We sell radio-control car and aircraft parts online, and need a low-profile brushless servo for steering 1/10 scale cars and for thin wings. Most returns in this class are for stripped gears, torn leads and scuffed cases.

1. Volume is 6,000 a year. Factory cost should stay under 65 US dollars.
2. It runs on 6.0 to 8.4 V from the receiver, with about 61 W available at 8.4 V. The command is a 1000 to 2000 µs pulse. The lead is 300 mm long with a standard three-pole plug at 2.54 mm pitch.
3. Short-time torque: 2.45 N m at 7.4 V and 3.14 N m at 8.4 V. It must hold 0.6 N m continuously.
4. Unloaded speed: 750 degrees a second at 7.4 V.
5. It must carry 25 kg on a 10 mm arm for a few seconds.
6. Steered travel is at least 90 degrees. An arm forced further in a crash must not break the position sensing.
7. It drops into a 41.3 x 20.7 mm chassis opening, notched for the lead at the output end. Mounting screws, up to M4, are on 48.5 x 10 mm. The output lies on the centreline, 13 mm inside the nearer pair.
8. Height is at most 33 mm overall, with at most 18 mm below the mounting face. Mass is at most 70 g with the lead.
9. The output takes standard 25-tooth arms, 5.9 mm across, with an M3 screw.
10. Free play at the output is at most 1 degree.
11. It must keep out splashes, mud and dust.
12. The customer can change worn gears with one screwdriver and no soldering. The lead takes a 20 N pull.
13. It must look right in close-up pictures and arrive unscuffed.

The maker should be a general precision firm with machining, gear cutting, casting, sheet metal, moulding, heat treatment, finishing and electronics assembly, and the usual component suppliers.

The designer's answer:

**What the height leaves for a motor**

The opening and the screw pattern fix the plan. I take a body of 40.8 x 20.2 mm, which leaves 0.25 mm a side. The output sits at x = -11.3 and the motor stands upright at x = 10.8, with the gears above it.

The motor's diameter decides the torque. A motor in its own can is easy to buy. But in an 18 mm bore, a 0.5 mm can leaves a 17 mm stack, and with the same walls and gaps the magnet shrinks from 9 to 8 mm. Torque follows roughly the magnet's section, so 24 mN m becomes about 19. I therefore leave the can out and bond the laminations straight into the case.

The stack is 33 plain rings of 0.35 mm electrical steel, 11.87 mm long with their bonding varnish. One compound die makes them. A bought self-bonded winding lies inside without slots, 0.3 mm from the magnet.

The winding has 0.81 ohm and 2.9 mN m/A; more and thinner turns would miss the speed. With about 0.1 ohm for lead, transistors and shunt, a stall would draw 9.2 A at 8.4 V, so the controller caps the supply current at 7.3 A, which is 61 W. The winding then carries √(61 / 0.91) = 8.2 A and gives 24 mN m.

**A hundred and eighty to one in eleven millimetres**

At 80% efficiency, 3.14 N m needs 3.14 / (0.024 x 0.8) = 164 : 1. I use five spur meshes: 9:32, 18:33, 10:31, 9:24 and 11:37, together 181 : 1. The motor then gives 0.024 x 181 x 0.8 = 3.5 N m. Leaving out the 18:33 mesh would save a gear, but 99 : 1 gives only 1.9 N m.

The first three meshes are module 0.3 and the last two 0.4. The faces grow with the load, from 1.2 mm to 2.25 and then 5.1 mm. The first and third wheels share a level and pass each other by 0.3 mm.

Small pinions on stout pins have little metal under their teeth. I use a 25 degree pressure angle and shift the pinions outward by 0.4 to 0.6 module. The fourth pinion then has 0.93 mm between root and bore; unshifted it would have 0.69. The wheels take the opposite shift, so the centre distances stay.

Each compound gear is a pinion and a wheel, because a hob can't run out against a larger wheel without a gap, and there is no height for one. The pinion's teeth are turned down at one end and sit in a spline that is broached into the soft wheel. Their ground tips are 0.012 mm tight and centre the wheel; their flanks key it. At the fourth gear the keys carry about 280 MPa at peak torque, with no help from friction and half of them bearing.

The compound gears and the output gear are 16MnCr5, hobbed and case-hardened; the motor pinion is tempered 42CrMo4, soft enough for its flatted bore to be broached. I estimate 770 MPa at the output gear's roots at peak torque. Repeated stalls will pit the flanks before they break teeth. How many stalls a gear must last has to be asked of the buyer, and the flanks reckoned for them. Flanks and roots are both to be tested.

The price settles the gear and rotor bearings. The compound gears run greased on bought hardened pins, and the rotor runs in two oiled bronze bushes, in place of ten small ball bearings. The drilled gears have 0.05 mm play on their pins. The third and the fourth, nearest the output, are reamed and lapped to 0.02, because their play shows most at the arm.

The motor pinion slides onto a flat on the rotor's 1.2 mm shaft end, so that the customer can change it. A 3 mm stop in the top cover, 0.25 mm above, keeps it there. At 24 mN m the shaft end sees about 110 MPa of shear and 145 of bending, and the edge of the flat about 150 MPa of pressure, which both steels carry.

**The output and its two bearings**

A bearing below the output gear would take 3 mm of height. I press a 6 x 11 x 3 bush into the gear. It runs on a hardened steel sleeve over a boss of the case, because the boss's aluminium would wear. The rim between recess and tooth roots is 1.17 mm, and 1.03 at the lead-in. A 13 mm bush would leave 0.16.

The other bush is 6 x 10 x 2.5, in the top cover. The third wheel's teeth pass 5.36 mm from the output axis at the same height, so a 12 mm bush can't go in.

At 2.45 N m the teeth push with 2.45 / 0.0074 / cos 25° = 365 N. The gear's bush takes 365 x 6.8 / 7.85 = 316 N, where a ball bearing that fits is rated for 280. The 25 kg load at the shaft's end puts 245 x 14.6 / 7.85 = 456 N on the cover's bush, where a ball bearing is rated for 220. Both bushes are therefore greased tin bronze.

The shaft is weakest at the 5.1 mm groove where the spline broach runs out. With the M3 thread inside, 3.14 N m gives 137 MPa of shear there.

A bought potentiometer below the output reads the angle. Its slotted shaft straddles a cross pin in the output hub, so the gear lifts off without unsoldering. The controller stops at ±65 degrees. A lug under the gear meets the ends of a track in the case at ±70, well inside the potentiometer's ±110.

**Three pieces of bar**

A die casting would save machining time, but it takes no decorative anodising and needs dies for only 6,000 sets a year. A plastic case would hold the motor's heat in. I mill three pieces of 6061-T6 from bar and anodise them black.

Three cooling grooves are cut round the middle case after anodising, so they stay bright. They leave 0.55 mm of wall round the motor bore. The cover's feet stand close to that wall, so the M2 case screws must be held to 0.1 N m.

The top cover carries 2 mm tabs with open slots. It is located with 0.02 mm a side on the case's lip and on the motor housing. O-rings seal the shaft and the upper seam, soft sealant the lower one, and a moulded grommet the lead.

The rotor's lower end needs a holder for its bush, a seat for the winding and room for Hall latches. One PBT-GF30 moulding does all three, for less than a milled plate and a separate insulator.

**Wires and order of assembly**

One board lies flat in the bottom cover, over a polyester film. The winding's terminals and the potentiometer's legs go straight into it, so the lead's cores are the only wires inside. The three 22 AWG cores run side by side through the grommet, whose inner flange takes the pull.

The rotor's upper bush, the pins, the boss's sleeve and the stack go into the middle case first. The end plate follows as a cartridge with bush, winding and rotor. The potentiometer, then the grommet and the board with the lead already soldered on, go in from below, and legs and terminals are soldered. The output gear goes on at its middle position, then the fourth gear, the cover's bush and the shaft seal, then the third gear, the motor pinion, and the first and second gears. The covers close it with four screws from below.

For service the same four screws free the top cover, and the gears lift off their pins and the motor pinion off its shaft. The screws also free the bottom cover, which then hangs on its sealant.

**Check against the brief**

1. Volume and cost: the processes suit 6,000 a year; not costed, which must be done against the 65 dollars before release. Pins and bushes, the bought potentiometer, the single board and the moulded end plate serve the price.
2. Supply, command and lead: lead and plug met (300 mm, three poles at 2.54 mm), and 61 W at stall; running at 6.0 V and the command are to be tested.
3. Torque: motor and reducer give 3.5 N m at 8.4 V and about 3.2 at 7.4 V. At 3.14 N m the gear's bush sees 406 N, or 406 / (6 x 3) = 23 MPa, and the cover's 62 N. At a friction coefficient of 0.15 the two take 0.15 x 468 x 0.003 = 0.21 N m. That leaves over 3.2 N m at 8.4 V and about 3.0 at 7.4 V, but only with a cold winding. At 120 °C its 1.13 ohm lets 6.8 A through at 8.4 V, for 2.7 N m. How long the peak must last is a question for the buyer; 3.14 N m is to be tested. Holding 0.6 N m needs 0.6 / (181 x 0.8) = 4.1 mN m, or 1.4 A and 1.7 W in the winding; to be tested. The controller folds the current back at 120 °C.
4. Speed: without friction, 7.4 V gives 7.4 / 0.0029 / 181 = 14.1 rad/s, or 808 degrees a second. I expect 770, and 880 at 8.4 V; to be tested. A winding of 3.3 mN m/A and 1.05 ohm would reach only 680 at 7.4 V. A lower ratio would be faster too, but I keep the torque margin. With the bushes' friction, 3.14 N m takes 8.0 A in the winding and 58 W, within the cap.
5. 25 kg at 10 mm: the bushes carry it by reckoning; the winding isn't shown to. With the teeth's push added in the worst pose of each, the cover's bush sees 456 + 49 = 505 N and the gear's 316 + 211 = 527 N; ball bearings would be overloaded about twofold. The bushes see 505 / (6 x 2.5) = 34 MPa and 527 / (6 x 3) = 29 MPa, which tin bronze carries at this slow swing. Their friction is at most 0.15 x 1032 x 0.003 = 0.46 N m, so the load needs 2.45 + 0.46 = 2.9 N m of the 3.5. That puts 39 W into 3.4 g of copper, about 30 K a second if none flows off, so the heating over a few seconds must be worked out. The bushes' wear is to be tested.
6. Travel: met, 130 degrees for the 90 asked, with stops ahead of the potentiometer's ends. But 3.14 N m presses the lug on the track with 511 N, or 511 / (1 x 1.5) = 340 MPa, and 6061-T6 yields at about 276. The track needs steel ends, or the lug more area. Crash blows on the stop are to be tested.
7. Chassis: met with M4 cap heads, 7 mm across, which clear the top cover's side by 0.35 mm; 8 mm pan heads would touch it. Slots 4.4 mm wide on 48.5 x 10, output 12.95 mm inside.
8. Size and mass: size met; 29.4 mm overall (limit 33), 16.3 below the mounting face (limit 18). Mass not shown: about 68 g with 4 g of lead is close to 70, and the board's components, not in the model yet, must be added up.
9. Arm fitting: met; 25 teeth, 5.9 mm across, with an M3 thread.
10. Free play: estimated at 0.87 degrees; to be tested. The gears' backlash and their play on the pins give 0.73, and the bushes' 0.015 mm of running play gives 0.14. With the third gear only drilled it would be 0.99.
11. Splashes, mud and dust: to be tested.
12. Service: once the servo is out of the chassis, met for the output (changed with its pressed-in bush), the four compound gears and the motor pinion, which slides off its shaft. The wear of the pinion's flat under quick reversals is to be tested. The customer must be told to tighten the case screws to no more than 0.1 N m. Lead pull: to be tested.
13. Finish: the case's outside is anodised but for the bright grooves; its look in close-up is to be judged on samples, and scuffing in the post is to be tested.

design.py (build123d, millimetres) builds the pieces and their assembly, and ends with product, the parts list, where each made piece names the folder of its shop programs. Its other words: bodies: what moves as one, the first standing still; joins: how the copies of a body hold; joints: a tree, each at 0 in the pose drawn; after: joints that move first; holds_by: the pair that keeps a setting, or hand, or load; lifted: off the floor for this move; stops: copies that meet at the end of a range; couples: gears, screws, belts and cables; cables: drawn only; order: each copy with the way it comes from, and how far; show: about six seconds of the product at work; comes_out: pulls right out; yearly: how many are made in a year; spec: the ratings, loads, sizes and flows of such a product; drives: what moves each axis; tools: tool points with their payload; tolerances: datums, sizes and fits that matter, by piece. Part 1 of 2:

FILE: design.py
"""Low-profile brushless servo: canless motor, five spur meshes, 25-tooth output spline, machined aluminium case."""

import math
from collections import namedtuple

from build123d import *


ON_FLOOR = (Align.CENTER, Align.CENTER, Align.MIN)
FROM_LEFT = (Align.MIN, Align.CENTER)


def polar(radius, angle, centre=(0, 0)):
    return centre[0] + radius * math.cos(math.radians(angle)), centre[1] + radius * math.sin(math.radians(angle))


def heading(a, b):
    return math.degrees(math.atan2(b[1] - a[1], b[0] - a[0]))


def apex(a, from_a, b, from_b):
    """The point at two given distances from a and b, on the right of the way from a to b."""
    base = math.dist(a, b)
    return polar(from_a, heading(a, b) - math.degrees(math.acos((from_a**2 + base**2 - from_b**2) / (2 * from_a * base))), a)


# Case. Heights named _Z are above the floor.
LENGTH, WIDTH, CORNER_R = 40.8, 20.2, 1
SEAM_Z, DECK_Z, TOP_Z = 4.4, 13.5, 25.4
OUTPUT, MOTOR = (-11.3, 0), (10.8, 0)
SCREW_X, SCREW_Y, SCREW_D, SCREW_HOLE_D = 18.4, 8.2, 2, 2.2
SCREWS = [(x, y) for x in (-SCREW_X, SCREW_X) for y in (-SCREW_Y, SCREW_Y)]
SCREW_LENGTH, SCREW_HEAD_D, SCREW_HEAD_H = 16, 3.5, 1
PITCH = {1.6: 0.35, 2: 0.4, 3: 0.5}
COVER_PLAY, TRAY_PLAY = 0.02, 0.04  # a side, at the pilots of the top and the bottom cover
LEAD_IN, EDGE_BREAK = 0.3, 0.15

# Middle case
GROOVE_Z, GROOVE_W, GROOVE_PITCH, GROOVES = 5.5, 1.4, 2.4, 3
CORE_R, CORE_END_X = 9.55, -20
LIP_Z, LIP_END_X, LIP_CORNER_R = 15.3, -19.7, 7.5
SHELF_Z, SHELF_X = 18.1, -7.4
HOUSING_Z, HOUSING_X, HOUSING_R = 20.9, -1.8, 8.5
WINDOW_D, WINDOW_AT = 12, (12.7, 10.2)
RECESS_D, RECESS_DEPTH = 6, 0.8
VENT_D, VENT_AT = 2, (6.9, -4.8)
WELL_Z, GEAR_ROOM = 13.1, 0.3
BOSS_SHOULDER_D, BOSS_BORE_D, POT_SEAT_D, POT_SEAT_Z = 8.6, 3.3, 4.2, 12.5  # the output's lower bush stands on the shoulder
CHAMBER_X, CHAMBER_END_X, CHAMBER_W, CHAMBER_R, CHAMBER_Z = -18.3, -4.6, 14, 4, 10.9
BAY_END_X, BAY_W, BAY_R, BAY_Z = 0.6, 10.4, 2.5, 7.4
RIB_Y, RIB_END_X, NEST_PLAY = 7.4, 2.4, 0.05
REAM_STOCK = 0.2
POCKET_R = 1.6  # inside corners of milled pockets
SMALL_SCREW_D, SMALL_SCREW_HOLE_D, SMALL_THREAD_DEPTH, SMALL_DRILL_DEPTH = 1.6, 1.8, 3.9, 4.6
BOARD_SCREWS, POT_SCREW = [(1.6, -6.6), (1.6, 6.6)], (-2.6, 0)

# Top cover. Tabs: standard servo mount, 48.5 x 10.
TAB_Z, TAB_T, TAB_SPAN, TAB_R, TAB_BEVEL_X = 16.3, 2, 54.4, 2.5, 22.5
MOUNT_X, MOUNT_Y, MOUNT_W = 24.25, 5, 4.4
HOOD_R, HOOD_BEVEL = 2.5, 0.9
COLLAR_D, COLLAR_H, SHAFT_HOLE_D = 11.4, 0.35, 6.3
LABEL_X, LABEL_SIZE, LABEL_R, DIMPLE_D, MARK_DEPTH = 8.4, (16, 12.4), 1.6, 3, 0.1
FOOT_H, FOOT_CLEAR, FOOT_X, FOOT_Y = 0.45, 0.85, 15.6, 6  # the feet stand close to the seal, over the wall of the motor bore
PILOT_Z, PILOT_RUN_OUT = 18.8, 2
CEILING_Z, STEP_Z, ROOF_Z, ROOF_X, ROOF_Y = 21.1, 22.5, 24.15, 0.4, 0.4
PINION_STOP_D, PINION_STOP_Z = 3, 23.35  # keeps the motor pinion on its shaft, and clears it by more than the rotor's end float
BREAK_D, SEAL_SEAT_D, SEAL_SEAT_Z, SEAL_LEAD_IN = 5, 7.7, 25.15, 0.2
COVER_THREAD_DEPTH, COVER_DRILL_DEPTH = 4.6, 5.6

# Bottom cover
BASE_BEVEL, RELIEF_H, RELIEF_R = 0.9, 1.2, 2.1
FLOOR_T, TRAY_WALL, POST_R, FILM_T = 0.8, 0.9, 2.7, 0.1


# Gears
class Gear(namedtuple("Gear", "module teeth shift low high")):
    """Involute teeth that stand from the height low to the height high."""

    pitch_r = property(lambda g: g.module * g.teeth / 2)
    tip_r = property(lambda g: g.pitch_r + g.module * min(1 + g.shift, MOST_ADDENDUM))
    root_r = property(lambda g: g.pitch_r + g.module * (g.shift - 1.25))
    base_r = property(lambda g: g.pitch_r * math.cos(math.radians(PRESSURE_ANGLE)))
    face = property(lambda g: g.high - g.low)


Compound_gear = namedtuple("Compound_gear", "wheel pinion spigot_d pin_d pin_length play")
PRESSURE_ANGLE, MOST_ADDENDUM, BACKLASH = 25, 1.3, 0.01  # the pinions are shifted out and topped, for stout teeth on a thick rim
MOTOR_SHIFT, FIRST_SHIFT, SECOND_SHIFT, THIRD_SHIFT, FOURTH_SHIFT = 0.5, 0.4, 0.5, 0.55, 0.6  # of each pinion; the wheel that it drives takes as much the other way
DRILLED_PLAY, REAMED_PLAY = 0.05, 0.02  # of a gear on its pin (the reamed bore is lapped clean after hardening); with the backlash and the output's bushes, 0.87 degrees at the output
THRUST_H, THRUST_WALL = 0.15, 0.55
# The turned-down teeth of a pinion sit in a spline that is broached into its wheel before hardening: tight on their ground tips, which centre the wheel, and keyed by their flanks.
KEY_H, KEY_PLAY, SPIGOT_PRESS, SPIGOT_LEAD_IN = 0.15, 0.03, 0.012, 0.25  # the press is on the diameter
MOTOR_PINION = Gear(0.3, 9, MOTOR_SHIFT, 20.7, 23.1)
FIRST = Compound_gear(Gear(0.3, 32, -MOTOR_SHIFT, 21.05, 22.25), Gear(0.3, 18, FIRST_SHIFT, 22.25, 23.85), 5.5, 1.5, 6, DRILLED_PLAY)
SECOND = Compound_gear(Gear(0.3, 33, -FIRST_SHIFT, 22.65, 23.85), Gear(0.3, 10, SECOND_SHIFT, 21.05, 22.65), 3.1, 1.2, 6, DRILLED_PLAY)
THIRD = Compound_gear(Gear(0.3, 31, -SECOND_SHIFT, 21.05, 22.25), Gear(0.4, 9, THIRD_SHIFT, 18.25, 21.05), 3.7, 1.5, 10, REAMED_PLAY)
FOURTH = Compound_gear(Gear(0.4, 24, -THIRD_SHIFT, 18.6, 20.85), Gear(0.4, 11, FOURTH_SHIFT, 13.25, 18.6), 4.6, 2, 16, REAMED_PLAY)
OUTPUT_GEAR = Gear(0.4, 37, -FOURTH_SHIFT, 13.3, 18.4)
# The pins are set in the case with retaining compound, upright in a jig and to this height; their lower ends are free, so their length doesn't count.
PIN_TOP_Z, PIN_PLAY, PIN_END_ROOM, PIN_FOOT_ROOM, PIN_LEAD_IN = 24.9, 0.05, 0.1, 0.6, 0.12

FIRST_ANGLE, SECOND_ANGLE, FOURTH_ANGLE = 141, 259, 23
FIRST_AT = polar(MOTOR_PINION.pitch_r + FIRST.wheel.pitch_r, FIRST_ANGLE, MOTOR)
SECOND_AT = polar(FIRST.pinion.pitch_r + SECOND.wheel.pitch_r, SECOND_ANGLE, FIRST_AT)
FOURTH_AT = polar(FOURTH.pinion.pitch_r + OUTPUT_GEAR.pitch_r, FOURTH_ANGLE, OUTPUT)
THIRD_AT = apex(FOURTH_AT, THIRD.pinion.pitch_r + FOURTH.wheel.pitch_r, SECOND_AT, SECOND.pinion.pitch_r + THIRD.wheel.pitch_r)
PINS = [(FIRST, FIRST_AT), (SECOND, SECOND_AT), (THIRD, THIRD_AT), (FOURTH, FOURTH_AT)]
PIN_SEATS_Z, PIN_MOUTHS_Z = (HOUSING_Z, HOUSING_Z, SHELF_Z, WELL_Z), (ROOF_Z, ROOF_Z, STEP_Z, CEILING_Z)  # where each enters the case, and the cover

# Output shaft
Bearing = namedtuple("Bearing", "bore d w z")  # greased bushes of tin bronze
UPPER = Bearing(6, 10, 2.5, 21.4)
LOWER = Bearing(6, 11, 3, OUTPUT_GEAR.low)  # the largest that leaves the gear its rim
SLEEVE_BORE, RUNNING_PLAY = 5, 0.015  # the lower bush runs on a steel sleeve over the case's boss
HUB_D, BEARING_PRESS, BEARING_FIT = 7, 0.012, 0.008  # the lower bush is pressed into the gear (N6) and then reamed; the upper slides into the cover, and the sleeve onto the boss, with this play
RELIEF_D, RELIEF_DEPTH, RECESS_MOUTH_D, RECESS_LEAD_IN = 9, 0.3, 11.25, 0.4
SOCKET_D, SOCKET_Z, OUTPUT_END_PLAY = 3.3, 20.4, 0.1
BEARING_SEAT_Z = UPPER.z + UPPER.w + OUTPUT_END_PLAY
CROSS_PIN_D, CROSS_PIN_HOLE_D, CROSS_PIN_LENGTH, CROSS_PIN_Z = 1.2, 1.25, 6, 19.1
# End stop: a lug under the gear runs in a track in the case, a little past the controller's travel and well inside the potentiometer's
HALF_TRAVEL, STOP_ANGLE = 65, 70
LUG_R, LUG_W, LUG_H, LUG_ARC, TRACK_W, TRACK_Z = 6.15, 1, 1.7, 24, 1.7, 11.5
SPLINE_TEETH, SPLINE_D, SPLINE_ROOT_D, SPLINE_LAND = 25, 5.9, 5.2, 0.16  # standard 25T servo spline, with an M3 horn screw
SPLINE_Z, SPLINE_END_Z = 25.6, 29.4
CHIP_GROOVE_D, CHIP_GROOVE_W = 5.1, 0.5  # the spline's broach runs out here, inside the collar
SPLINE_BEVEL, MOUTH_D, MOUTH_DEPTH, MOUTH_BEVEL = 0.45, 3.4, 0.8, 0.3
HORN_SCREW_D, HORN_THREAD_DEPTH, HORN_DRILL_DEPTH = 3, 6, 7
SHAFT_SEAL_CORD, CASE_SEAL_CORD = 1, 0.6

# Motor
STATOR_D, STATOR_TOP_Z = 18, 18.4
LAMINATION_T, LAMINATIONS = 0.35, 33  # the thinnest electrical steel in stock
LAMINATION_PITCH = LAMINATION_T + 0.01  # with its bonding varnish; a stack is gauged to its height within half a ring, and has 0.7 of room under it
STATOR_Z = STATOR_TOP_Z - LAMINATION_T - (LAMINATIONS - 1) * LAMINATION_PITCH
STATOR_BORE, WINDING_BORE, WINDING_LENGTH, BOND = 13.2, 9.6, 12.3, 0.06
TERMINAL_D, TERMINAL_HOLE_D, TERMINAL_R, TERMINAL_ANGLES = 0.8, 1, 6, (0, 120, 240)
HALL_R, HALL_ANGLES = 4.8, (60, 180, 300)
MAGNET_D, MAGNET_BORE, MAGNET_LENGTH = 9, 3, 11
BUSH_BORE, BUSH_D, BUSH_PRESS, BUSH_LENGTH, BUSH_FLANGE_D, BUSH_FLANGE_T = 1.5, 4, 0.03, 1.7, 5, 0.4
JOURNAL_PLAY, END_FLOAT, NOSE_D, SHAFT_Z = 0.03, 0.15, 1.2, 3.9
NOSE_FLAT, NOSE_PLAY = 0.4, 0.02  # the flat that turns the motor pinion, from the axis; the pinion slides on
PLATE_Z, PLATE_PRESS, PLATE_T, PLATE_R, SKIRT_D, PLATE_BOSS_D = 5.8, 0.06, 0.9, 0.3, 16.6, 5.8
PLATE_D = STATOR_D + PLATE_PRESS
EAR_D, TOE_D, TOE_R, TOE_ANGLE = 4, 2, 8.55, 29

# Board and potentiometer
BOARD_Z, BOARD_T, BOARD_CLEAR, LEG_END_Z = 2.6, 1, 0.3, 2
BOARD_TOP_Z = BOARD_Z + BOARD_T
POT_SIZE, POT_H, POT_R, POT_Z, POT_LUG_W, POT_BUSH_H, POT_PLAY = 11, 4.2, 1.5, 6.6, 3.6, 1.5, 0.05
POT_SHAFT_D, POT_SHAFT_Z, SLOT_PLAY, SLOT_LEAD_IN = 3, 20.1, 0.02, 0.45
POT_LEG_D, POT_HOLE_D, POT_LEGS = 0.6, 0.8, [(-7, -2), (-7, 0), (-7, 2)]
LEAD_PADS = [(-12.2, -2.4), (-12.2, 0), (-12.2, 2.4)]  # signal, plus, ground

# Grommet, lead and plug. Plug: three-pole receiver plug, 2.54 pitch.
LEAD_Z, WIRE_D, LEAD_LENGTH = 5.8, 1.2, 300
FLANGE_SIZE, FLANGE_T, FLANGE_R = (7, 4.6), 1.2, 0.8
NOSE_ROOT, NOSE_LENGTH, NOSE_R = (5.9, 3.4), 4.2, 0.5
NOSE_TIP = (5.2, 2.8)  # stout enough round the lead for the rubber to fill the mould
NECK_SIZE, INNER_FLANGE_SIZE, INNER_FLANGE_T = (5.2, 2 * (LEAD_Z - SEAM_Z)), (7.6, 4.2), 1.3
NECK_SQUEEZE = 0.2  # a side: it seals the slot and grips the lead
PLUG_SIZE, PLUG_PITCH, PLUG_KEY = (14.5, 2.7, 7.8), 2.54, 0.7
TWIST_X = -46
COIL_AT, COIL_R, COIL_START, COIL_END = (-84, -7), 31, 60, 720


# Outlines
def flank_angle(gear, radius, wider=0.0):
    """Half the angle that a tooth takes at this radius."""
    involute = lambda angle: math.tan(angle) - angle
    pressure = math.radians(PRESSURE_ANGLE)
    thickness = gear.module * (math.pi / 2 + 2 * gear.shift * math.tan(pressure)) - BACKLASH + wider
    return math.degrees(thickness / (2 * gear.pitch_r) + involute(pressure) - involute(math.acos(min(gear.base_r / radius, 1))))


def teeth_plan(gear, wider=0.0):
    """All teeth of a gear, the first on +x; drawn wider, they give the room for these teeth."""
    start_r, pitch = max(gear.base_r, gear.root_r), 360 / gear.teeth
    flank = (start_r, (2 * start_r + gear.tip_r) / 3, gear.tip_r)
    with BuildSketch() as plan:
        with BuildLine():
            for middle in (k * pitch for k in range(gear.teeth)):
                edge = lambda radius, side, turn=0: polar(radius, middle + turn + side * flank_angle(gear, radius, wider))
                for side in (-1, 1):
                    ThreePointArc(*(edge(radius, side) for radius in flank))
                    if start_r > gear.root_r:
                        Line(edge(gear.root_r, side), edge(start_r, side))
                ThreePointArc(edge(gear.tip_r, -1), polar(gear.tip_r, middle), edge(gear.tip_r, 1))
                ThreePointArc(edge(gear.root_r, 1), polar(gear.root_r, middle + pitch / 2), edge(gear.root_r, -1, pitch))
        make_face()
    return plan.sketch


def wheel_bore_d(stage):
    return stage.spigot_d - 2 * KEY_H


def seats_plan(stage):
    """The splined bore of a wheel, with a seat for each turned-down tooth of its pinion."""
    with BuildSketch() as plan:
        add(teeth_plan(stage.pinion, KEY_PLAY))
        Circle((stage.spigot_d - SPIGOT_PRESS) / 2, mode=Mode.INTERSECT)
        Circle(wheel_bore_d(stage) / 2)
    return plan.sketch


def spline_corners():
    pitch, land = 360 / SPLINE_TEETH, math.degrees(SPLINE_LAND / SPLINE_D)
    tooth = [(SPLINE_ROOT_D, land - pitch / 2), (SPLINE_D, -land), (SPLINE_D, land), (SPLINE_ROOT_D, pitch / 2 - land)]
    return [polar(diameter / 2, angle + k * pitch) for k in range(SPLINE_TEETH) for diameter, angle in tooth]


def round_ended(end_x, radius, corner_r):
    """A strip that is round about the motor, and has two rounded corners at end_x."""
    with BuildSketch() as plan:
        with Locations((end_x, 0)):
            Rectangle(MOTOR[0] - end_x, 2 * radius, align=FROM_LEFT)
        if corner_r:
            fillet(plan.vertices().group_by(Axis.X)[0], corner_r)
        with Locations(MOTOR):
            Circle(radius)
    return plan.sketch


def case_plan():
    with BuildSketch() as plan:
        RectangleRounded(LENGTH, WIDTH, CORNER_R)
    return plan.sketch


def lip_plan(grow=0.0):
    return round_ended(LIP_END_X - grow, STATOR_D / 2 + grow, LIP_CORNER_R + grow)


def core_plan():
    """What the cooling grooves leave of the middle case."""
    with BuildSketch() as plan:
        SlotCenterToCenter(MOTOR[0] - CORE_END_X - CORE_R, 2 * CORE_R)
    return Pos((MOTOR[0] + CORE_END_X + CORE_R) / 2, 0) * plan.sketch


def corners_plan(radius):
    """The four corners of the case, each reaching this far past its screw."""
    with BuildSketch() as plan:
        with GridLocations(2 * (SCREW_X + radius), 2 * (SCREW_Y + radius), 2, 2):
            RectangleRounded(4 * radius, 4 * radius, radius)
    return plan.sketch


def tray_plan(inset=0.0):
    """The room in the bottom cover, between its four screw posts; the thick end wall backs the grommet's inner flange."""
    with BuildSketch() as plan:
        with Locations((CHAMBER_X + POCKET_R, 0)):
            Rectangle(LENGTH / 2 - TRAY_WALL - CHAMBER_X - 2 * POCKET_R, WIDTH - 2 * (TRAY_WALL + POCKET_R), align=FROM_LEFT)
        add(corners_plan(POST_R + POCKET_R), mode=Mode.SUBTRACT)
        offset(amount=POCKET_R - inset)
    return plan.sketch


def well_plan():
    """The well in which the last mesh runs."""
    with BuildSketch() as plan:
        for gear, at in ((OUTPUT_GEAR, OUTPUT), (FOURTH.pinion, FOURTH_AT)):
            with Locations(at):
                Circle(gear.tip_r + GEAR_ROOM)
    return plan.sketch


def arc_plan(width, angle):
    """A round-ended arc about the origin, on the side away from the last mesh."""
    with BuildSketch() as plan:
        SlotArc(Edge.make_circle(LUG_R, start_angle=180 - angle / 2, end_angle=180 + angle / 2), width)
    return plan.sketch


def lug_plan():
    return arc_plan(LUG_W, LUG_ARC)


def track_plan():
    return Pos(*OUTPUT) * arc_plan(TRACK_W, LUG_ARC + 2 * STOP_ANGLE - math.degrees((TRACK_W - LUG_W) / LUG_R))


def chamber_plan():
    with BuildSketch() as plan:
        with Locations((CHAMBER_X, 0)):
            RectangleRounded(CHAMBER_END_X - CHAMBER_X, CHAMBER_W, CHAMBER_R, align=FROM_LEFT)
    return plan.sketch


def bay_plan():
    with BuildSketch() as plan:
        with Locations(OUTPUT):
            RectangleRounded(BAY_END_X - OUTPUT[0], BAY_W, BAY_R, align=FROM_LEFT)
    return plan.sketch


def tab_plan():
    with BuildSketch() as plan:
        RectangleRounded(TAB_SPAN, WIDTH, TAB_R)
        with GridLocations(TAB_SPAN, 2 * MOUNT_Y, 2, 2):
            SlotCenterToCenter(TAB_SPAN - 2 * MOUNT_X, MOUNT_W, mode=Mode.SUBTRACT)
    return plan.sketch


def marks_plan():
    """The label's recess, and the dimples over two pins."""
    with BuildSketch() as plan:
        with Locations((LABEL_X, 0)):
            RectangleRounded(*LABEL_SIZE, LABEL_R)
        with Locations(THIRD_AT, FOURTH_AT):
            Circle(DIMPLE_D / 2)
    return plan.sketch


def step_plan():
    """Room for the third wheel in the top cover, opened toward the bearing so that no skin is left."""
    with BuildSketch() as plan:
        with Locations(THIRD_AT):
            Circle(THIRD.wheel.tip_r + GEAR_ROOM)
        with Locations(polar(UPPER.d / 2, heading(OUTPUT, THIRD_AT), OUTPUT)):
            Circle(BREAK_D / 2)
    return plan.sketch


def pilot_plan():
    """The top cover's room above the stator: its round end fits the motor housing, as its lower walls fit the lip."""
    with BuildSketch() as plan:
        add(lip_plan(COVER_PLAY))
        with Locations((-PILOT_RUN_OUT, 0)):
            add(lip_plan(COVER_PLAY), mode=Mode.INTERSECT)
        with Locations(MOTOR):
            Circle(HOUSING_R + COVER_PLAY)
    return plan.sketch


def roof_plan():
    """Room for the fast gears in the top cover; it leaves a pad over the third and the fourth pinion."""
    with BuildSketch() as plan:
        add(round_ended(THIRD_AT[0], STATOR_D / 2 + COVER_PLAY, 0))
        with Locations((ROOF_X, ROOF_Y)):
            Rectangle(LENGTH, WIDTH, align=(Align.MAX, Align.MIN), mode=Mode.SUBTRACT)
        fillet(plan.vertices().filter_by(lambda v: v.X < ROOF_X + 0.1 and math.dist((v.X, v.Y), (ROOF_X, ROOF_Y)) > 0.1), POCKET_R)
        add(pilot_plan(), mode=Mode.INTERSECT)
    return plan.sketch


def level(z):
    return Plane.XY.offset(z)


def drilled(places, z, diameter, depth, way=1):
    """Blind holes with a drill's point, from the height z upward (way 1) or downward (-1)."""
    point = diameter / 2 / math.tan(math.radians(59))
    with BuildPart() as hole:
        with BuildSketch(Plane.XZ):
            Polygon((0, 0), (diameter / 2, 0), (diameter / 2, depth), (0, depth + point), align=None)
        revolve(axis=Axis.Z)
    return [Location((x, y, z), (0 if way > 0 else 180, 0, 0)) * hole.part for x, y in places]


def tapped(places, z, diameter, thread_depth, drill_depth, way=1):
    """Blind tapped holes, the thread at its major diameter."""
    thread = Solid.make_cylinder(diameter / 2, thread_depth, Plane((0, 0, z), z_dir=(0, 0, way)))
    return [*drilled(places, z, diameter - PITCH[diameter], drill_depth, way), *(Pos(x, y) * thread for x, y in places)]


def countersunk(at, z, diameter, width, way=1):
    """The lead-in of a hole that goes from the height z upward (way 1) or downward (-1)."""
    return Solid.make_cone(diameter / 2 + width, diameter / 2, width, Plane((*at, z), z_dir=(0, 0, way)))


def rims(part, z, centre, diameter):
    """The circular edges of this diameter about centre, at the height z."""
    return part.edges().filter_by(GeomType.CIRCLE).filter_by(lambda e: abs(2 * e.radius - diameter) < 1e-3 and (e.arc_center - Vector(*centre, z)).length < 1e-3)


def pin_hole_d(stage):
    """In the gear and in the middle case."""
    return stage.pin_d + stage.play


def pin_hole_z(stage):
    return BAY_Z if stage is FOURTH else PIN_TOP_Z - stage.pin_length - PIN_FOOT_ROOM


# Case pieces
def make_middle_case():
    with BuildPart() as case:
        with BuildSketch(level(SEAM_Z)):
            add(case_plan())
        extrude(amount=DECK_Z - SEAM_Z)
        # Cooling grooves
        with BuildSketch(*(level(GROOVE_Z + k * GROOVE_PITCH) for k in range(GROOVES))):
            Rectangle(LENGTH, WIDTH)
            add(core_plan(), mode=Mode.SUBTRACT)
        extrude(amount=GROOVE_W, mode=Mode.SUBTRACT)
        # Lip, gear shelf and motor housing
        with BuildSketch(level(DECK_Z)):
            add(lip_plan())
        extrude(amount=LIP_Z - DECK_Z)
        with BuildSketch(level(LIP_Z)):
            add(round_ended(SHELF_X, HOUSING_R, 0))
        extrude(amount=SHELF_Z - LIP_Z)
        with BuildSketch(level(SHELF_Z)):
            add(round_ended(HOUSING_X, HOUSING_R, 0))
            with Locations(THIRD_AT):
                Circle(THIRD.pinion.tip_r + GEAR_ROOM, mode=Mode.SUBTRACT)
        extrude(amount=HOUSING_Z - SHELF_Z)
        with BuildSketch(level(SHELF_Z)):
            with Locations(FOURTH_AT):
                Circle(FOURTH.wheel.tip_r + GEAR_ROOM)
                Rectangle(2 * (FOURTH.wheel.tip_r + GEAR_ROOM), WIDTH, align=(Align.CENTER, Align.MIN))
        extrude(amount=HOUSING_Z, mode=Mode.SUBTRACT)
        # Well of the last mesh, track of the end stop, and boss of the lower bearing
        with BuildSketch(level(WELL_Z)):
            add(well_plan())
        extrude(amount=HOUSING_Z, mode=Mode.SUBTRACT)
        with BuildSketch(level(TRACK_Z)):
            add(track_plan())
        extrude(amount=WELL_Z - TRACK_Z, mode=Mode.SUBTRACT)
        with Locations((*OUTPUT, WELL_Z)):
            Cylinder(BOSS_SHOULDER_D / 2, LOWER.z - WELL_Z, align=ON_FLOOR)
            Cylinder((SLEEVE_BORE - BEARING_FIT) / 2, LOWER.z + LOWER.w - WELL_Z, align=ON_FLOOR)
        chamfer(rims(case, LOWER.z + LOWER.w, OUTPUT, SLEEVE_BORE - BEARING_FIT), LEAD_IN)
        # Ribs that locate the bottom cover and carry the board; their ends nest the ears of the end plate
        with BuildSketch(level(BOARD_TOP_Z)):
            add(tray_plan(TRAY_PLAY))
            Rectangle(LENGTH, 2 * RIB_Y, mode=Mode.SUBTRACT)
            with Locations((RIB_END_X, 0)):
                Rectangle(LENGTH, WIDTH, align=FROM_LEFT, mode=Mode.SUBTRACT)
            with Locations(*BOARD_SCREWS):
                Circle(EAR_D / 2 + NEST_PLAY, mode=Mode.SUBTRACT)
        extrude(amount=SEAM_Z - BOARD_TOP_Z)
        # Motor bore, which breaks out of the housing as a window
        with BuildSketch(level(DECK_Z)):
            with Locations(WINDOW_AT, (WINDOW_AT[0], -WINDOW_AT[1])):
                Circle(WINDOW_D / 2)
            with Locations(MOTOR):
                Rectangle(LENGTH, WIDTH, align=FROM_LEFT)
        extrude(amount=STATOR_TOP_Z - DECK_Z, mode=Mode.SUBTRACT)
        with Locations(MOTOR):
            Cylinder(STATOR_D / 2, STATOR_TOP_Z, align=ON_FLOOR, mode=Mode.SUBTRACT)
        chamfer(rims(case, SEAM_Z, MOTOR, STATOR_D), EDGE_BREAK)
        with Locations((*MOTOR, HOUSING_Z)):
            CounterBoreHole(BUSH_D / 2, RECESS_D / 2, RECESS_DEPTH)
        with Locations((*VENT_AT, HOUSING_Z)):
            Hole(VENT_D / 2)
        # Potentiometer chamber, parts bay and grommet slot
        with BuildSketch(level(SEAM_Z)):
            add(chamber_plan())
        extrude(amount=CHAMBER_Z - SEAM_Z, mode=Mode.SUBTRACT)
        with BuildSketch(level(SEAM_Z)):
            add(bay_plan())
        extrude(amount=BAY_Z - SEAM_Z, mode=Mode.SUBTRACT)
        with Locations((*OUTPUT, LEAD_Z)):
            Box(LENGTH, *NECK_SIZE, align=(Align.MAX, Align.CENTER, Align.CENTER), mode=Mode.SUBTRACT)
        with Locations(OUTPUT):
            Cylinder(POT_SEAT_D / 2, POT_SEAT_Z, align=ON_FLOOR, mode=Mode.SUBTRACT)
            Cylinder(BOSS_BORE_D / 2, HOUSING_Z, align=ON_FLOOR, mode=Mode.SUBTRACT)
        # Pin holes, which all but the third go through, and screw holes
        for (stage, at), z in zip(PINS, PIN_SEATS_Z):
            with Locations((*at, pin_hole_z(stage))):
                Cylinder(pin_hole_d(stage) / 2, PIN_TOP_Z, align=ON_FLOOR, mode=Mode.SUBTRACT)
            add(countersunk(at, z, pin_hole_d(stage), PIN_LEAD_IN, way=-1), mode=Mode.SUBTRACT)
        with Locations(*SCREWS):
            Cylinder(SCREW_HOLE_D / 2, LIP_Z, align=ON_FLOOR, mode=Mode.SUBTRACT)
        add(tapped(BOARD_SCREWS, SEAM_Z, SMALL_SCREW_D, SMALL_THREAD_DEPTH, SMALL_DRILL_DEPTH), mode=Mode.SUBTRACT)
        add(tapped([POT_SCREW], BAY_Z, SMALL_SCREW_D, SMALL_THREAD_DEPTH, SMALL_DRILL_DEPTH), mode=Mode.SUBTRACT)
    return case.part


def make_top_cover():
    with BuildPart() as cover:
        # Hood, tabs and skirt
        with BuildSketch(level(TAB_Z)):
            add(tab_plan())
        extrude(amount=TAB_T)
        chamfer(cover.edges().group_by(Axis.Z)[-1], EDGE_BREAK)
        with BuildSketch(level(TAB_Z)):
            add(tab_plan())
            Rectangle(2 * TAB_BEVEL_X, WIDTH, mode=Mode.INTERSECT)
        extrude(amount=TAB_T)
        with BuildSketch(level(TAB_Z + TAB_T)):
            RectangleRounded(LENGTH, WIDTH, HOOD_R)
        extrude(amount=TOP_Z - TAB_Z - TAB_T)
        chamfer(cover.edges().group_by(Axis.Z)[-1], HOOD_BEVEL)
        with BuildSketch(level(DECK_Z)):
            add(case_plan())
        extrude(amount=TAB_Z - DECK_Z)
        # Collar, label recess and the dimples over two pins
        with Locations((*OUTPUT, TOP_Z)):
            Cone(COLLAR_D / 2, COLLAR_D / 2 - COLLAR_H, COLLAR_H, align=ON_FLOOR)
        with BuildSketch(level(TOP_Z)):
            add(marks_plan())
        extrude(amount=-MARK_DEPTH, mode=Mode.SUBTRACT)
        # Four feet stand on the deck; between them the rim squeezes the case seal
        with BuildSketch(level(DECK_Z)):
            add(lip_plan(FOOT_CLEAR))
            Rectangle(2 * FOOT_X, WIDTH)
            Rectangle(LENGTH, 2 * FOOT_Y)
        extrude(amount=FOOT_H, mode=Mode.SUBTRACT)
        # Gear room in four levels
        with BuildSketch(level(DECK_Z)):
            add(lip_plan(COVER_PLAY))
        extrude(amount=PILOT_Z - DECK_Z, mode=Mode.SUBTRACT)
        chamfer(cover.faces().filter_by(Plane.XY).filter_by_position(Axis.Z, DECK_Z + FOOT_H / 2, TAB_Z - 1)[0].inner_wires()[0].edges(), EDGE_BREAK)
        with BuildSketch(level(PILOT_Z)):
            add(pilot_plan())
        extrude(amount=CEILING_Z - PILOT_Z, mode=Mode.SUBTRACT)
        with BuildSketch(level(CEILING_Z)):
            add(step_plan())
        extrude(amount=STEP_Z - CEILING_Z, mode=Mode.SUBTRACT)
        with BuildSketch(level(CEILING_Z)):
            add(roof_plan())
        extrude(amount=ROOF_Z - CEILING_Z, mode=Mode.SUBTRACT)
        # Stop over the motor pinion
        with Locations((*MOTOR, PINION_STOP_Z)):
            Cylinder(PINION_STOP_D / 2, ROOF_Z - PINION_STOP_Z, align=ON_FLOOR)
        # Seats of bearing and shaft seal, pin holes and threads
        with Locations(OUTPUT):
            Cylinder((UPPER.d + BEARING_FIT) / 2, BEARING_SEAT_Z, align=ON_FLOOR, mode=Mode.SUBTRACT)
            Cylinder(SEAL_SEAT_D / 2, SEAL_SEAT_Z, align=ON_FLOOR, mode=Mode.SUBTRACT)
            Cylinder(SHAFT_HOLE_D / 2, SPLINE_END_Z, align=ON_FLOOR, mode=Mode.SUBTRACT)
        add(countersunk(OUTPUT, CEILING_Z, UPPER.d + BEARING_FIT, LEAD_IN), mode=Mode.SUBTRACT)
        add(countersunk(OUTPUT, BEARING_SEAT_Z, SEAL_SEAT_D, SEAL_LEAD_IN), mode=Mode.SUBTRACT)
        for (stage, at), z in zip(PINS, PIN_MOUTHS_Z):
            with Locations(at):
                Cylinder((stage.pin_d + PIN_PLAY) / 2, PIN_TOP_Z + PIN_END_ROOM, align=ON_FLOOR, mode=Mode.SUBTRACT)
            add(countersunk(at, z, stage.pin_d + PIN_PLAY, PIN_LEAD_IN), mode=Mode.SUBTRACT)
        add(tapped(SCREWS, DECK_Z, SCREW_D, COVER_THREAD_DEPTH, COVER_DRILL_DEPTH), mode=Mode.SUBTRACT)
    return cover.part


def make_bottom_cover():
    with BuildPart() as cover:
        with BuildSketch():
            add(case_plan())
        extrude(amount=SEAM_Z)
        chamfer(cover.edges().group_by(Axis.Z)[0], BASE_BEVEL)
        chamfer(cover.edges().group_by(Axis.Z)[-1], EDGE_BREAK)
        # Corner reliefs for the screw heads
        with BuildSketch():
            add(corners_plan(RELIEF_R))
        extrude(amount=RELIEF_H, mode=Mode.SUBTRACT)
        # Room for the board
        with BuildSketch(level(FLOOR_T)):
            add(tray_plan())
        extrude(amount=SEAM_Z, mode=Mode.SUBTRACT)
        with Locations(*SCREWS):
            Cylinder(SCREW_HOLE_D / 2, SEAM_Z, align=ON_FLOOR, mode=Mode.SUBTRACT)
    return cover.part


def make_insulator():
    with BuildPart() as film:
        with BuildSketch():
            add(tray_plan(BOARD_CLEAR))
        extrude(amount=FILM_T)
    return film.part


def make_grommet():
    """Along x, with the case's end face at x = 0."""
    across = lambda x: Plane.YZ.offset(x)
    wall = CHAMBER_X + LENGTH / 2
    with BuildPart() as grommet:
        with BuildSketch(across(0)):
            RectangleRounded(*FLANGE_SIZE, FLANGE_R)
        extrude(amount=-FLANGE_T)
        fillet(grommet.edges().group_by(Axis.X)[0], NOSE_R)
        with BuildSketch(across(-FLANGE_T)):
            RectangleRounded(*NOSE_ROOT, NOSE_R)
        with BuildSketch(across(-FLANGE_T - NOSE_LENGTH)):
            RectangleRounded(*NOSE_TIP, NOSE_R)
        loft()
        with BuildSketch(across(0)):
            Rectangle(*(size + 2 * NECK_SQUEEZE for size in NECK_SIZE))
        extrude(amount=wall)
        with BuildSketch(across(wall)):
            RectangleRounded(*INNER_FLANGE_SIZE, NOSE_R)
        extrude(amount=INNER_FLANGE_T)
        with BuildSketch(across(0)):
            SlotCenterToCenter(2 * WIRE_D, WIRE_D)
        extrude(amount=LENGTH, both=True, mode=Mode.SUBTRACT)
    return grommet.part


# Gears
def make_output_gear():
    """Gear, hub, bearing seat and spline in one; z = 0 is the gear's underside."""
    up = lambda z: z - OUTPUT_GEAR.low
    with BuildPart() as shaft:
        with BuildSketch(level(up(SPLINE_Z))):
            Polygon(*spline_corners(), align=None)
        extrude(amount=SPLINE_END_Z - SPLINE_Z)
        with BuildSketch(Plane.XZ):
            Polygon((SPLINE_D / 2 - SPLINE_BEVEL, up(SPLINE_END_Z)), (SPLINE_D / 2 + SPLINE_BEVEL, up(SPLINE_END_Z) - 2 * SPLINE_BEVEL), (SPLINE_D / 2 + SPLINE_BEVEL, up(SPLINE_END_Z)), align=None)
        revolve(axis=Axis.Z, mode=Mode.SUBTRACT)
        with BuildSketch():
            add(teeth_plan(OUTPUT_GEAR))
        extrude(amount=OUTPUT_GEAR.face)
        Cylinder(HUB_D / 2, up(UPPER.z), align=ON_FLOOR)
        Cylinder((UPPER.bore - RUNNING_PLAY) / 2, up(SPLINE_Z) - CHIP_GROOVE_W, align=ON_FLOOR)
        Cylinder(CHIP_GROOVE_D / 2, up(SPLINE_Z), align=ON_FLOOR)
        # Seat of the lower bearing, socket of the potentiometer's shaft, and stop lug
        Cylinder((LOWER.d - BEARING_PRESS) / 2, LOWER.w, align=ON_FLOOR, mode=Mode.SUBTRACT)
        Cone(RECESS_MOUTH_D / 2, (LOWER.d - BEARING_PRESS) / 2, RECESS_LEAD_IN, align=ON_FLOOR, mode=Mode.SUBTRACT)
        Cylinder(RELIEF_D / 2, LOWER.w + RELIEF_DEPTH, align=ON_FLOOR, mode=Mode.SUBTRACT)
        Cylinder(SOCKET_D / 2, up(SOCKET_Z), align=ON_FLOOR, mode=Mode.SUBTRACT)
        with BuildSketch():
            add(lug_plan())
        extrude(amount=-LUG_H)
        with Locations((0, 0, up(CROSS_PIN_Z))):
            Cylinder(CROSS_PIN_HOLE_D / 2, 2 * HUB_D, rotation=(90, 0, 0), mode=Mode.SUBTRACT)
        # Thread for the horn screw
        add(tapped([(0, 0)], up(SPLINE_END_Z), HORN_SCREW_D, HORN_THREAD_DEPTH, HORN_DRILL_DEPTH, way=-1), mode=Mode.SUBTRACT)
        with Locations((0, 0, up(SPLINE_END_Z))):
            Hole(MOUTH_D / 2, MOUTH_DEPTH)
        add(countersunk((0, 0), up(SPLINE_END_Z), MOUTH_D, MOUTH_BEVEL, way=-1), mode=Mode.SUBTRACT)
    return shaft.part


def thrust_d(stage):
    return stage.pin_d + 2 * THRUST_WALL


def pinion(stage):
    """Teeth below z = 0; above, they are turned down to a serrated spigot for the wheel. A plain thrust collar at each end keeps the teeth off the case."""
    with BuildPart() as gear:
        with BuildSketch(Plane.XZ):
            end, spigot_r = stage.wheel.face, stage.spigot_d / 2
            Polygon((0, 0), (spigot_r, 0), (spigot_r, end - EDGE_BREAK), (spigot_r - EDGE_BREAK, end), (0, end), align=None)
        revolve(axis=Axis.Z)
        with BuildSketch():
            add(teeth_plan(stage.pinion))
        extrude(amount=stage.wheel.face, mode=Mode.INTERSECT)
        with BuildSketch():
            add(teeth_plan(stage.pinion))
        extrude(amount=-stage.pinion.face)
        with Locations((0, 0, -stage.pinion.face - THRUST_H)):
            Cylinder(thrust_d(stage) / 2, stage.pinion.face + stage.wheel.face + 2 * THRUST_H, align=ON_FLOOR)
        Hole(pin_hole_d(stage) / 2)
    return gear.part


def wheel(stage):
    """Its pinion is turned until its teeth find the seats, and is pressed in from above, up to the shoulder of its full teeth."""
    with BuildPart() as gear:
        with BuildSketch():
            add(teeth_plan(stage.wheel))
            add(seats_plan(stage), mode=Mode.SUBTRACT)
        extrude(amount=stage.wheel.face)
        add(countersunk((0, 0), stage.wheel.face, wheel_bore_d(stage), SPIGOT_LEAD_IN, way=-1), mode=Mode.SUBTRACT)
    return gear.part


def make_first_wheel():
    return wheel(FIRST)


def make_first_pinion():
    return pinion(FIRST)


def make_second_wheel():
    return wheel(SECOND)


def make_second_pinion():
    return pinion(SECOND)


def make_third_wheel():
    return wheel(THIRD)


def make_third_pinion():
    return pinion(THIRD)


def make_fourth_wheel():
    return wheel(FOURTH)


def make_fourth_pinion():
    return pinion(FOURTH)


def make_motor_pinion():
    with BuildPart() as gear:
        with BuildSketch():
            add(teeth_plan(MOTOR_PINION))
            Circle(NOSE_D / 2, mode=Mode.SUBTRACT)
            with Locations((NOSE_FLAT, 0)):
                Rectangle(NOSE_D / 4, NOSE_D, align=FROM_LEFT)
        extrude(amount=MOTOR_PINION.face)
    return gear.part


# Motor pieces
def make_lamination():
    with BuildPart() as ring:
        with BuildSketch():
            Circle((STATOR_D - BOND) / 2)
            Circle(STATOR_BORE / 2, mode=Mode.SUBTRACT)
        extrude(amount=LAMINATION_T)
    return ring.part


# Diameter and upper end of each step of the rotor shaft, whose nose is flatted for the pinion
SHAFT_STEPS = [
    (BUSH_BORE - JOURNAL_PLAY, PLATE_Z + BUSH_FLANGE_T + END_FLOAT),
    (MAGNET_BORE - BOND, STATOR_TOP_Z - BUSH_FLANGE_T - END_FLOAT),
    (BUSH_BORE - JOURNAL_PLAY, MOTOR_PINION.low),
    (NOSE_D - NOSE_PLAY, MOTOR_PINION.high),
]
SHAFT_BEVEL = 0.15


def make_rotor_shaft():
    with BuildPart() as shaft:
        low = SHAFT_Z
        for diameter, high in SHAFT_STEPS:
            with Locations((0, 0, low - SHAFT_Z)):
                Cylinder(diameter / 2, high - low, align=ON_FLOOR)
            low = high
        ends = shaft.edges().group_by(Axis.Z)
        chamfer(ends[0] + ends[-1], SHAFT_BEVEL)
        with Locations((NOSE_FLAT - NOSE_PLAY / 2, 0, MOTOR_PINION.low - SHAFT_Z)):
            Box(NOSE_D, 2 * NOSE_D, 2 * MOTOR_PINION.face, align=(Align.MIN, Align.CENTER, Align.MIN), mode=Mode.SUBTRACT)
    return shaft.part


def make_end_plate():
    """Carries the lower bush and the winding. Its rim is pressed into the case's motor bore until ears and toes meet the seam face, and the ears clock it; z = 0 stands on the board"""
    height, ear_t = PLATE_Z - BOARD_TOP_Z, SEAM_Z - BOARD_TOP_Z
    under = height - PLATE_T
    ears = [(x - MOTOR[0], y) for x, y in BOARD_SCREWS]
    terminals = [polar(TERMINAL_R, angle) for angle in TERMINAL_ANGLES]
    with BuildPart() as plate:
        with Locations((0, 0, ear_t)):
            Cylinder(PLATE_D / 2, height - ear_t, align=ON_FLOOR)
        chamfer(plate.edges().group_by(Axis.Z)[-1], LEAD_IN)
        with BuildSketch():
            Circle(SKIRT_D / 2)
            for end, width in [*((ear, EAR_D) for ear in ears), *((polar(TOE_R, side * TOE_ANGLE), TOE_D) for side in (-1, 1))]:
                with Locations(Rot(0, 0, heading((0, 0), end))):
                    SlotCenterPoint((math.hypot(*end) / 2, 0), (math.hypot(*end), 0), width)
        extrude(amount=ear_t)
        # Room for the Hall latches, round a short boss from which the shaft's end stands out
        Cylinder(SKIRT_D / 2 - PLATE_T, height - BUSH_LENGTH, align=ON_FLOOR, mode=Mode.SUBTRACT)
        with BuildSketch():
            Circle(SKIRT_D / 2 - PLATE_T)
            Circle(PLATE_BOSS_D / 2, mode=Mode.SUBTRACT)
        extrude(amount=under, mode=Mode.SUBTRACT)
        fillet(rims(plate, under, (0, 0), SKIRT_D - 2 * PLATE_T) + rims(plate, under, (0, 0), PLATE_BOSS_D), PLATE_R)
        Hole(BUSH_D / 2)
        with Locations(*terminals):
            Hole(TERMINAL_HOLE_D / 2)
        add([countersunk(at, height, TERMINAL_HOLE_D, LEAD_IN, way=-1) for at in terminals], mode=Mode.SUBTRACT)
        with Locations(*ears):
            Hole(SMALL_SCREW_HOLE_D / 2)
    return plate.part


TERMINALS = [polar(TERMINAL_R, angle, MOTOR) for angle in TERMINAL_ANGLES]


def make_board():
    with BuildPart() as board:
        with BuildSketch():
            add(tray_plan(BOARD_CLEAR))
            for places, diameter in ((BOARD_SCREWS, SMALL_SCREW_HOLE_D), (TERMINALS, TERMINAL_HOLE_D), (POT_LEGS, POT_HOLE_D)):
                with Locations(*places):
                    Circle(diameter / 2, mode=Mode.SUBTRACT)
        extrude(amount=BOARD_T)
    return board.part


# Bought pieces
def make_winding():
    with BuildPart() as winding:
        with BuildSketch():
            Circle((STATOR_BORE - BOND) / 2)
            Circle(WINDING_BORE / 2, mode=Mode.SUBTRACT)
        extrude(amount=WINDING_LENGTH)
        with BuildSketch():
            with Locations(*(polar(TERMINAL_R, angle) for angle in TERMINAL_ANGLES)):
                Circle(TERMINAL_D / 2)
        extrude(amount=LEG_END_Z - PLATE_Z)
        chamfer(winding.edges().group_by(Axis.Z)[0] + winding.edges().group_by(Axis.Z)[-1], LEAD_IN)
    return winding.part


def make_magnet():
    with BuildPart() as magnet:
        Cylinder(MAGNET_D / 2, MAGNET_LENGTH)
        Hole(MAGNET_BORE / 2)
        chamfer(magnet.edges().filter_by(GeomType.CIRCLE), 0.2)
    return magnet.part


def make_bush():
    """The flange lies under z = 0."""
    with BuildPart() as bush:
        Cylinder((BUSH_D + BUSH_PRESS) / 2, BUSH_LENGTH, align=ON_FLOOR)
        chamfer(bush.edges().group_by(Axis.Z)[-1], 0.2)
        with Locations((0, 0, -BUSH_FLANGE_T)):
            Cylinder(BUSH_FLANGE_D / 2, BUSH_FLANGE_T, align=ON_FLOOR)
        Hole(BUSH_BORE / 2)
    return bush.part


def bearing_ring(bore, outside, width):
    with BuildPart() as ring:
        Cylinder(outside / 2, width, align=ON_FLOOR)
        Hole(bore / 2)
        chamfer(ring.edges().filter_by(GeomType.CIRCLE), 0.12)
    return ring.part


def make_cover_bush():
    return bearing_ring(UPPER.bore, UPPER.d, UPPER.w)


def make_gear_bush():
    return bearing_ring(LOWER.bore, LOWER.d, LOWER.w)


def make_boss_sleeve():
    return bearing_ring(SLEEVE_BORE, LOWER.bore - RUNNING_PLAY, LOWER.w)


def make_pot_body():
    """On the output's axis, with its underside at z = 0."""
    local = lambda at: (at[0] - OUTPUT[0], at[1])
    with BuildPart() as pot:
        with BuildSketch():
            RectangleRounded(POT_SIZE, POT_SIZE, POT_R)
        extrude(amount=POT_H)
        with BuildSketch():
            SlotCenterPoint((local(POT_SCREW)[0] / 2, 0), local(POT_SCREW), POT_LUG_W)
            with Locations(local(POT_SCREW)):
                Circle(SMALL_SCREW_HOLE_D / 2, mode=Mode.SUBTRACT)
        extrude(amount=BAY_Z - POT_Z)
        with BuildSketch():
            with Locations(*map(local, POT_LEGS)):
                Circle(POT_LEG_D / 2)
        extrude(amount=LEG_END_Z - POT_Z)
        with Locations((0, 0, POT_H)):
            Cylinder((POT_SEAT_D - POT_PLAY) / 2, POT_BUSH_H, align=ON_FLOOR)
        chamfer(pot.edges().group_by(Axis.Z)[-1], LEAD_IN)
        with Locations((0, 0, POT_H / 2)):
            Cylinder((POT_SHAFT_D + POT_PLAY) / 2, POT_SHAFT_Z, align=ON_FLOOR, mode=Mode.SUBTRACT)
    return pot.part


def make_pot_shaft():
    """Its slot straddles the cross pin, and opens in a vee by which the pin turns it into line."""
    top, half, floor = POT_SHAFT_Z - POT_Z, (CROSS_PIN_D + SLOT_PLAY) / 2, CROSS_PIN_Z - CROSS_PIN_D - POT_Z
    with BuildPart() as shaft:
        with Locations((0, 0, POT_H / 2)):
            Cylinder(POT_SHAFT_D / 2, top - POT_H / 2, align=ON_FLOOR)
        chamfer(shaft.edges().group_by(Axis.Z)[-1], LEAD_IN)
        with BuildSketch(Plane.XZ):
            Polygon((0, floor), (half, floor), (half, top - SLOT_LEAD_IN), (half + SLOT_LEAD_IN, top), (0, top), align=None)
            mirror(about=Plane.YZ)
        extrude(amount=POT_SHAFT_D, both=True, mode=Mode.SUBTRACT)
    return shaft.part


def dowel(diameter, length):
    with BuildPart() as pin:
        Cylinder(diameter / 2, length, align=ON_FLOOR)
        chamfer(pin.edges().filter_by(GeomType.CIRCLE), diameter / 10)
    return pin.part


def make_cross_pin():
    return dowel(CROSS_PIN_D, CROSS_PIN_LENGTH)


def make_gear_pin(stage):
    return dowel(stage.pin_d, stage.pin_length)


def make_shaft_seal():
    with BuildPart() as ring:
        Torus((UPPER.bore + SHAFT_SEAL_CORD) / 2, SHAFT_SEAL_CORD / 2)
    return ring.part


def make_case_seal():
    """An O-ring, as it lies stretched round lip and stator."""
    path = lip_plan(CASE_SEAL_CORD / 2).wire()
    with BuildPart() as ring:
        with BuildSketch(Plane(path @ 0, z_dir=path % 0)):
            Circle(CASE_SEAL_CORD / 2)
        sweep(path=path)
    return ring.part


def screw(diameter, length, head_d, head_h):
    """A pan head screw with a cross recess; the shank points to -z."""
    with BuildPart() as piece:
        Cylinder(head_d / 2, head_h, align=ON_FLOOR)
        fillet(piece.edges().group_by(Axis.Z)[-1], head_h / 2)
        with Locations((0, 0, -length)):
            Cylinder(diameter / 2, length, align=ON_FLOOR)
        chamfer(piece.edges().group_by(Axis.Z)[0], diameter / 8)
        with BuildSketch(level(head_h)):
            Rectangle(diameter, diameter / 4)
            Rectangle(diameter / 4, diameter)
        extrude(amount=-0.7 * head_h, mode=Mode.SUBTRACT)
    return piece.part


def make_case_screw():
    return screw(SCREW_D, SCREW_LENGTH, SCREW_HEAD_D, SCREW_HEAD_H)


def make_board_screw():
    return screw(SMALL_SCREW_D, 5, 3.2, 1.3)


def make_pot_screw():
    return screw(SMALL_SCREW_D, 4, 3.2, 1.3)

def make_plug():
    """Stands on edge; the wires enter at x = 0."""
    length, thick, wide = PLUG_SIZE
    poles = [wide / 2 + k * PLUG_PITCH for k in (-1, 0, 1)]
    with BuildPart() as plug:
        Box(*PLUG_SIZE, align=(Align.MIN, Align.CENTER, Align.MIN))
        chamfer(plug.edges().filter_by(Axis.X).group_by(Axis.Y)[0], PLUG_KEY / 2, PLUG_KEY / 2)
        with Locations(*((0, 0, z) for z in poles)):
            Box(length / 3, 1.8, 1.8, mode=Mode.SUBTRACT)
        with Locations(*((length, 0, z) for z in poles)):
            Box(length, 0.9, 0.9, mode=Mode.SUBTRACT)
        with Locations(*((0.55 * length, thick / 2, z) for z in poles)):
            Box(length / 5, 1, 1.5, mode=Mode.SUBTRACT)
    return plug.part


# Places
def meshed(gear, at, mate, mate_at, mate_turn):
    """The turn of a gear whose teeth stand in the gaps of its mate."""
    toward = heading(mate_at, at)
    return toward + 180 - (180 - (toward - mate_turn) * mate.teeth) / gear.teeth


FOURTH_TURN = meshed(FOURTH.pinion, FOURTH_AT, OUTPUT_GEAR, OUTPUT, 0)
THIRD_TURN = meshed(THIRD.pinion, THIRD_AT, FOURTH.wheel, FOURTH_AT, FOURTH_TURN)
SECOND_TURN = meshed(SECOND.pinion, SECOND_AT, THIRD.wheel, THIRD_AT, THIRD_TURN)
FIRST_TURN = meshed(FIRST.pinion, FIRST_AT, SECOND.wheel, SECOND_AT, SECOND_TURN)
ROTOR_TURN = meshed(MOTOR_PINION, MOTOR, FIRST.wheel, FIRST_AT, FIRST_TURN)


def place(at, z, turn=0.0, flipped=False):
    return Pos(*at, z) * Rot(0, 0, turn) * Rot(180 * flipped, 0, 0)


GROMMET_TIP_X = -LENGTH / 2 - FLANGE_T - NOSE_LENGTH
COILED_LENGTH = LEAD_LENGTH - (GROMMET_TIP_X - TWIST_X) - math.dist((TWIST_X, 0), polar(COIL_R, COIL_START, COIL_AT))
COIL_END_R = 2 * COILED_LENGTH / math.radians(COIL_END - COIL_START) - COIL_R
PLUG_AT = polar(COIL_END_R, COIL_END, COIL_AT)


def wire(core):
    """The way of core -1, 0 or 1: from its pad through the grommet, twisted on edge, and round the coil to the plug."""
    out = (-1, 0, 0)
    twist = polar(core * WIRE_D, 45)
    way = [
        ((*LEAD_PADS[core + 1], BOARD_TOP_Z + WIRE_D / 2), out),
        ((CHAMBER_X + INNER_FLANGE_T, core * WIRE_D, LEAD_Z), out),
        ((GROMMET_TIP_X, core * WIRE_D, LEAD_Z), out),
        ((TWIST_X, twist[0], LEAD_Z - WIRE_D / 2 + twist[1]), (-1, 0, -0.1)),
    ]
    for angle in range(COIL_START, COIL_END, 60):
        radius = COIL_R + (COIL_END_R - COIL_R) * (angle - COIL_START) / (COIL_END - COIL_START)
        way.append(((*polar(radius, angle, COIL_AT), (core + 1.5) * WIRE_D), (*polar(1, angle + 90), 0)))
    way.append(((*PLUG_AT, PLUG_SIZE[2] / 2 + core * PLUG_PITCH), (*polar(1, COIL_END + 90), 0)))
    return {"d": WIRE_D, "finish": "black plastic", "through": [["case", at, direction] for at, direction in way]}


if __name__ == "__main__":
    lamination, bush, case_screw, board_screw = make_lamination(), make_bush(), make_case_screw(), make_board_screw()
    assembly = Compound(children=[
        Location() * make_middle_case(),  # Middle case-1
        Location() * make_top_cover(),  # Top cover-1
        Location() * make_bottom_cover(),  # Bottom cover-1
        *[place(at, RELIEF_H, flipped=True) * case_screw for at in SCREWS],  # Case screw
        Pos(0, 0, DECK_Z + CASE_SEAL_CORD / 2) * make_case_seal(),  # Case seal-1
        Pos(0, 0, FLOOR_T) * make_insulator(),  # Insulator-1
        place(OUTPUT, OUTPUT_GEAR.low) * make_output_gear(),  # Output gear-1
        place(OUTPUT, UPPER.z) * make_cover_bush(),  # Cover bush-1
        place(OUTPUT, LOWER.z) * make_gear_bush(),  # Gear bush-1
        place(OUTPUT, LOWER.z) * make_boss_sleeve(),  # Boss sleeve-1
        place(OUTPUT, (UPPER.z + UPPER.w + SEAL_SEAT_Z) / 2) * make_shaft_seal(),  # Shaft seal-1
        place((OUTPUT[0], CROSS_PIN_LENGTH / 2), CROSS_PIN_Z) * Rot(90, 0, 0) * make_cross_pin(),  # Cross pin-1
        place(FIRST_AT, PIN_TOP_Z - FIRST.pin_length) * make_gear_pin(FIRST),  # First pin-1
        place(FIRST_AT, FIRST.wheel.low, FIRST_TURN) * make_first_wheel(),  # First wheel-1
        place(FIRST_AT, FIRST.pinion.low, FIRST_TURN, flipped=True) * make_first_pinion(),  # First pinion-1
        place(SECOND_AT, PIN_TOP_Z - SECOND.pin_length) * make_gear_pin(SECOND),  # Second pin-1
        place(SECOND_AT, SECOND.wheel.high, SECOND_TURN, flipped=True) * make_second_wheel(),  # Second wheel-1
        place(SECOND_AT, SECOND.pinion.high, SECOND_TURN) * make_second_pinion(),  # Second pinion-1
        place(THIRD_AT, PIN_TOP_Z - THIRD.pin_length) * make_gear_pin(THIRD),  # Third pin-1
        place(THIRD_AT, THIRD.wheel.high, THIRD_TURN, flipped=True) * make_third_wheel(),  # Third wheel-1
        place(THIRD_AT, THIRD.pinion.high, THIRD_TURN) * make_third_pinion(),  # Third pinion-1
        place(FOURTH_AT, PIN_TOP_Z - FOURTH.pin_length) * make_gear_pin(FOURTH),  # Fourth pin-1
        place(FOURTH_AT, FOURTH.wheel.high, FOURTH_TURN, flipped=True) * make_fourth_wheel(),  # Fourth wheel-1
        place(FOURTH_AT, FOURTH.pinion.high, FOURTH_TURN) * make_fourth_pinion(),  # Fourth pinion-1
        *[place(MOTOR, STATOR_Z + k * LAMINATION_PITCH) * lamination for k in range(LAMINATIONS)],  # Lamination
        place(MOTOR, PLATE_Z) * make_winding(),  # Winding-1
        place(MOTOR, SHAFT_Z, ROTOR_TURN) * make_rotor_shaft(),  # Rotor shaft-1
        place(MOTOR, (PLATE_Z + STATOR_TOP_Z) / 2) * make_magnet(),  # Magnet-1
        place(MOTOR, MOTOR_PINION.low, ROTOR_TURN) * make_motor_pinion(),  # Motor pinion-1
        place(MOTOR, STATOR_TOP_Z) * bush,  # Bush-1
        place(MOTOR, PLATE_Z, flipped=True) * bush,  # Bush-2
        place(MOTOR, BOARD_TOP_Z) * make_end_plate(),  # End plate-1
        place(OUTPUT, POT_Z) * make_pot_body(),  # Potentiometer body-1
        place(OUTPUT, POT_Z) * make_pot_shaft(),  # Potentiometer shaft-1
        place(POT_SCREW, POT_Z, flipped=True) * make_pot_screw(),  # Potentiometer screw-1
        Pos(0, 0, BOARD_Z) * make_board(),  # Board-1
        *[place(at, BOARD_Z, flipped=True) * board_screw for at in BOARD_SCREWS],  # Board screw
        Pos(-LENGTH / 2, 0, LEAD_Z) * make_grommet(),  # Grommet-1
        place(PLUG_AT, 0, COIL_END + 90) * make_plug(),  # Plug-1
    ])

ALUMINIUM, GEAR_STEEL, TOUGH_STEEL, ANODISED = "aluminium 6061-T6", "case-hardening steel 16MnCr5", "alloy steel 42CrMo4", "black anodised"
POT = "servo potentiometer 5 kilohm, 220 degrees, 11 mm, slotted shaft"
UP, DOWN = (0, 0, 1), (0, 0, -1)
STAGES = {"First": FIRST, "Second": SECOND, "Third": THIRD, "Fourth": FOURTH}
STACK = [f"Lamination-{k + 1}" for k in range(LAMINATIONS)]
CASE_SCREWS = {f"screw {k + 1}": f"Case screw-{k + 1}" for k in range(len(SCREWS))}

COVER_LIFT = 30
UNDONE = round(360 * COVER_LIFT / PITCH[SCREW_D])
OPEN = {"cover": COVER_LIFT, **dict.fromkeys(CASE_SCREWS, UNDONE)}


def hinge(name, at, **more):
    return {"name": name, "type": "hinge", "on": "case", "moves": name, "at": (*at, SHELF_Z), "axis": UP, **more}


def mesh(follows, small, drive, large, between):
    return {"follows": follows, "drive": drive, "ratio": -large.teeth / small.teeth, "between": between}


def put(way, *copies):
    return {"put": list(copies), "from": way, "travel": 30}


def compound_gear(stage, wheel_from):
    return {"group": stage, "steps": [{"put": [f"{stage} pinion-1"]}, put(wheel_from, f"{stage} wheel-1")]}, put(UP, f"@{stage}")


product = {
    "name": "Low-profile brushless servo",
    "yearly": 6000,
    "pieces": {
        # The case is milled from bar, since a die casting takes no decorative anodising.
        # Only the cooling grooves are bright; the pockets are anodised like the outside
        "Middle case": {"folder": "middle_case", "material": ALUMINIUM, "finish": ANODISED, "inside": "aluminium"},
        "Top cover": {"folder": "top_cover", "material": ALUMINIUM, "finish": ANODISED},
        "Bottom cover": {"folder": "bottom_cover", "material": ALUMINIUM, "finish": ANODISED},
        "Output gear": {"folder": "output_gear", "material": GEAR_STEEL, "finish": "bronze"},
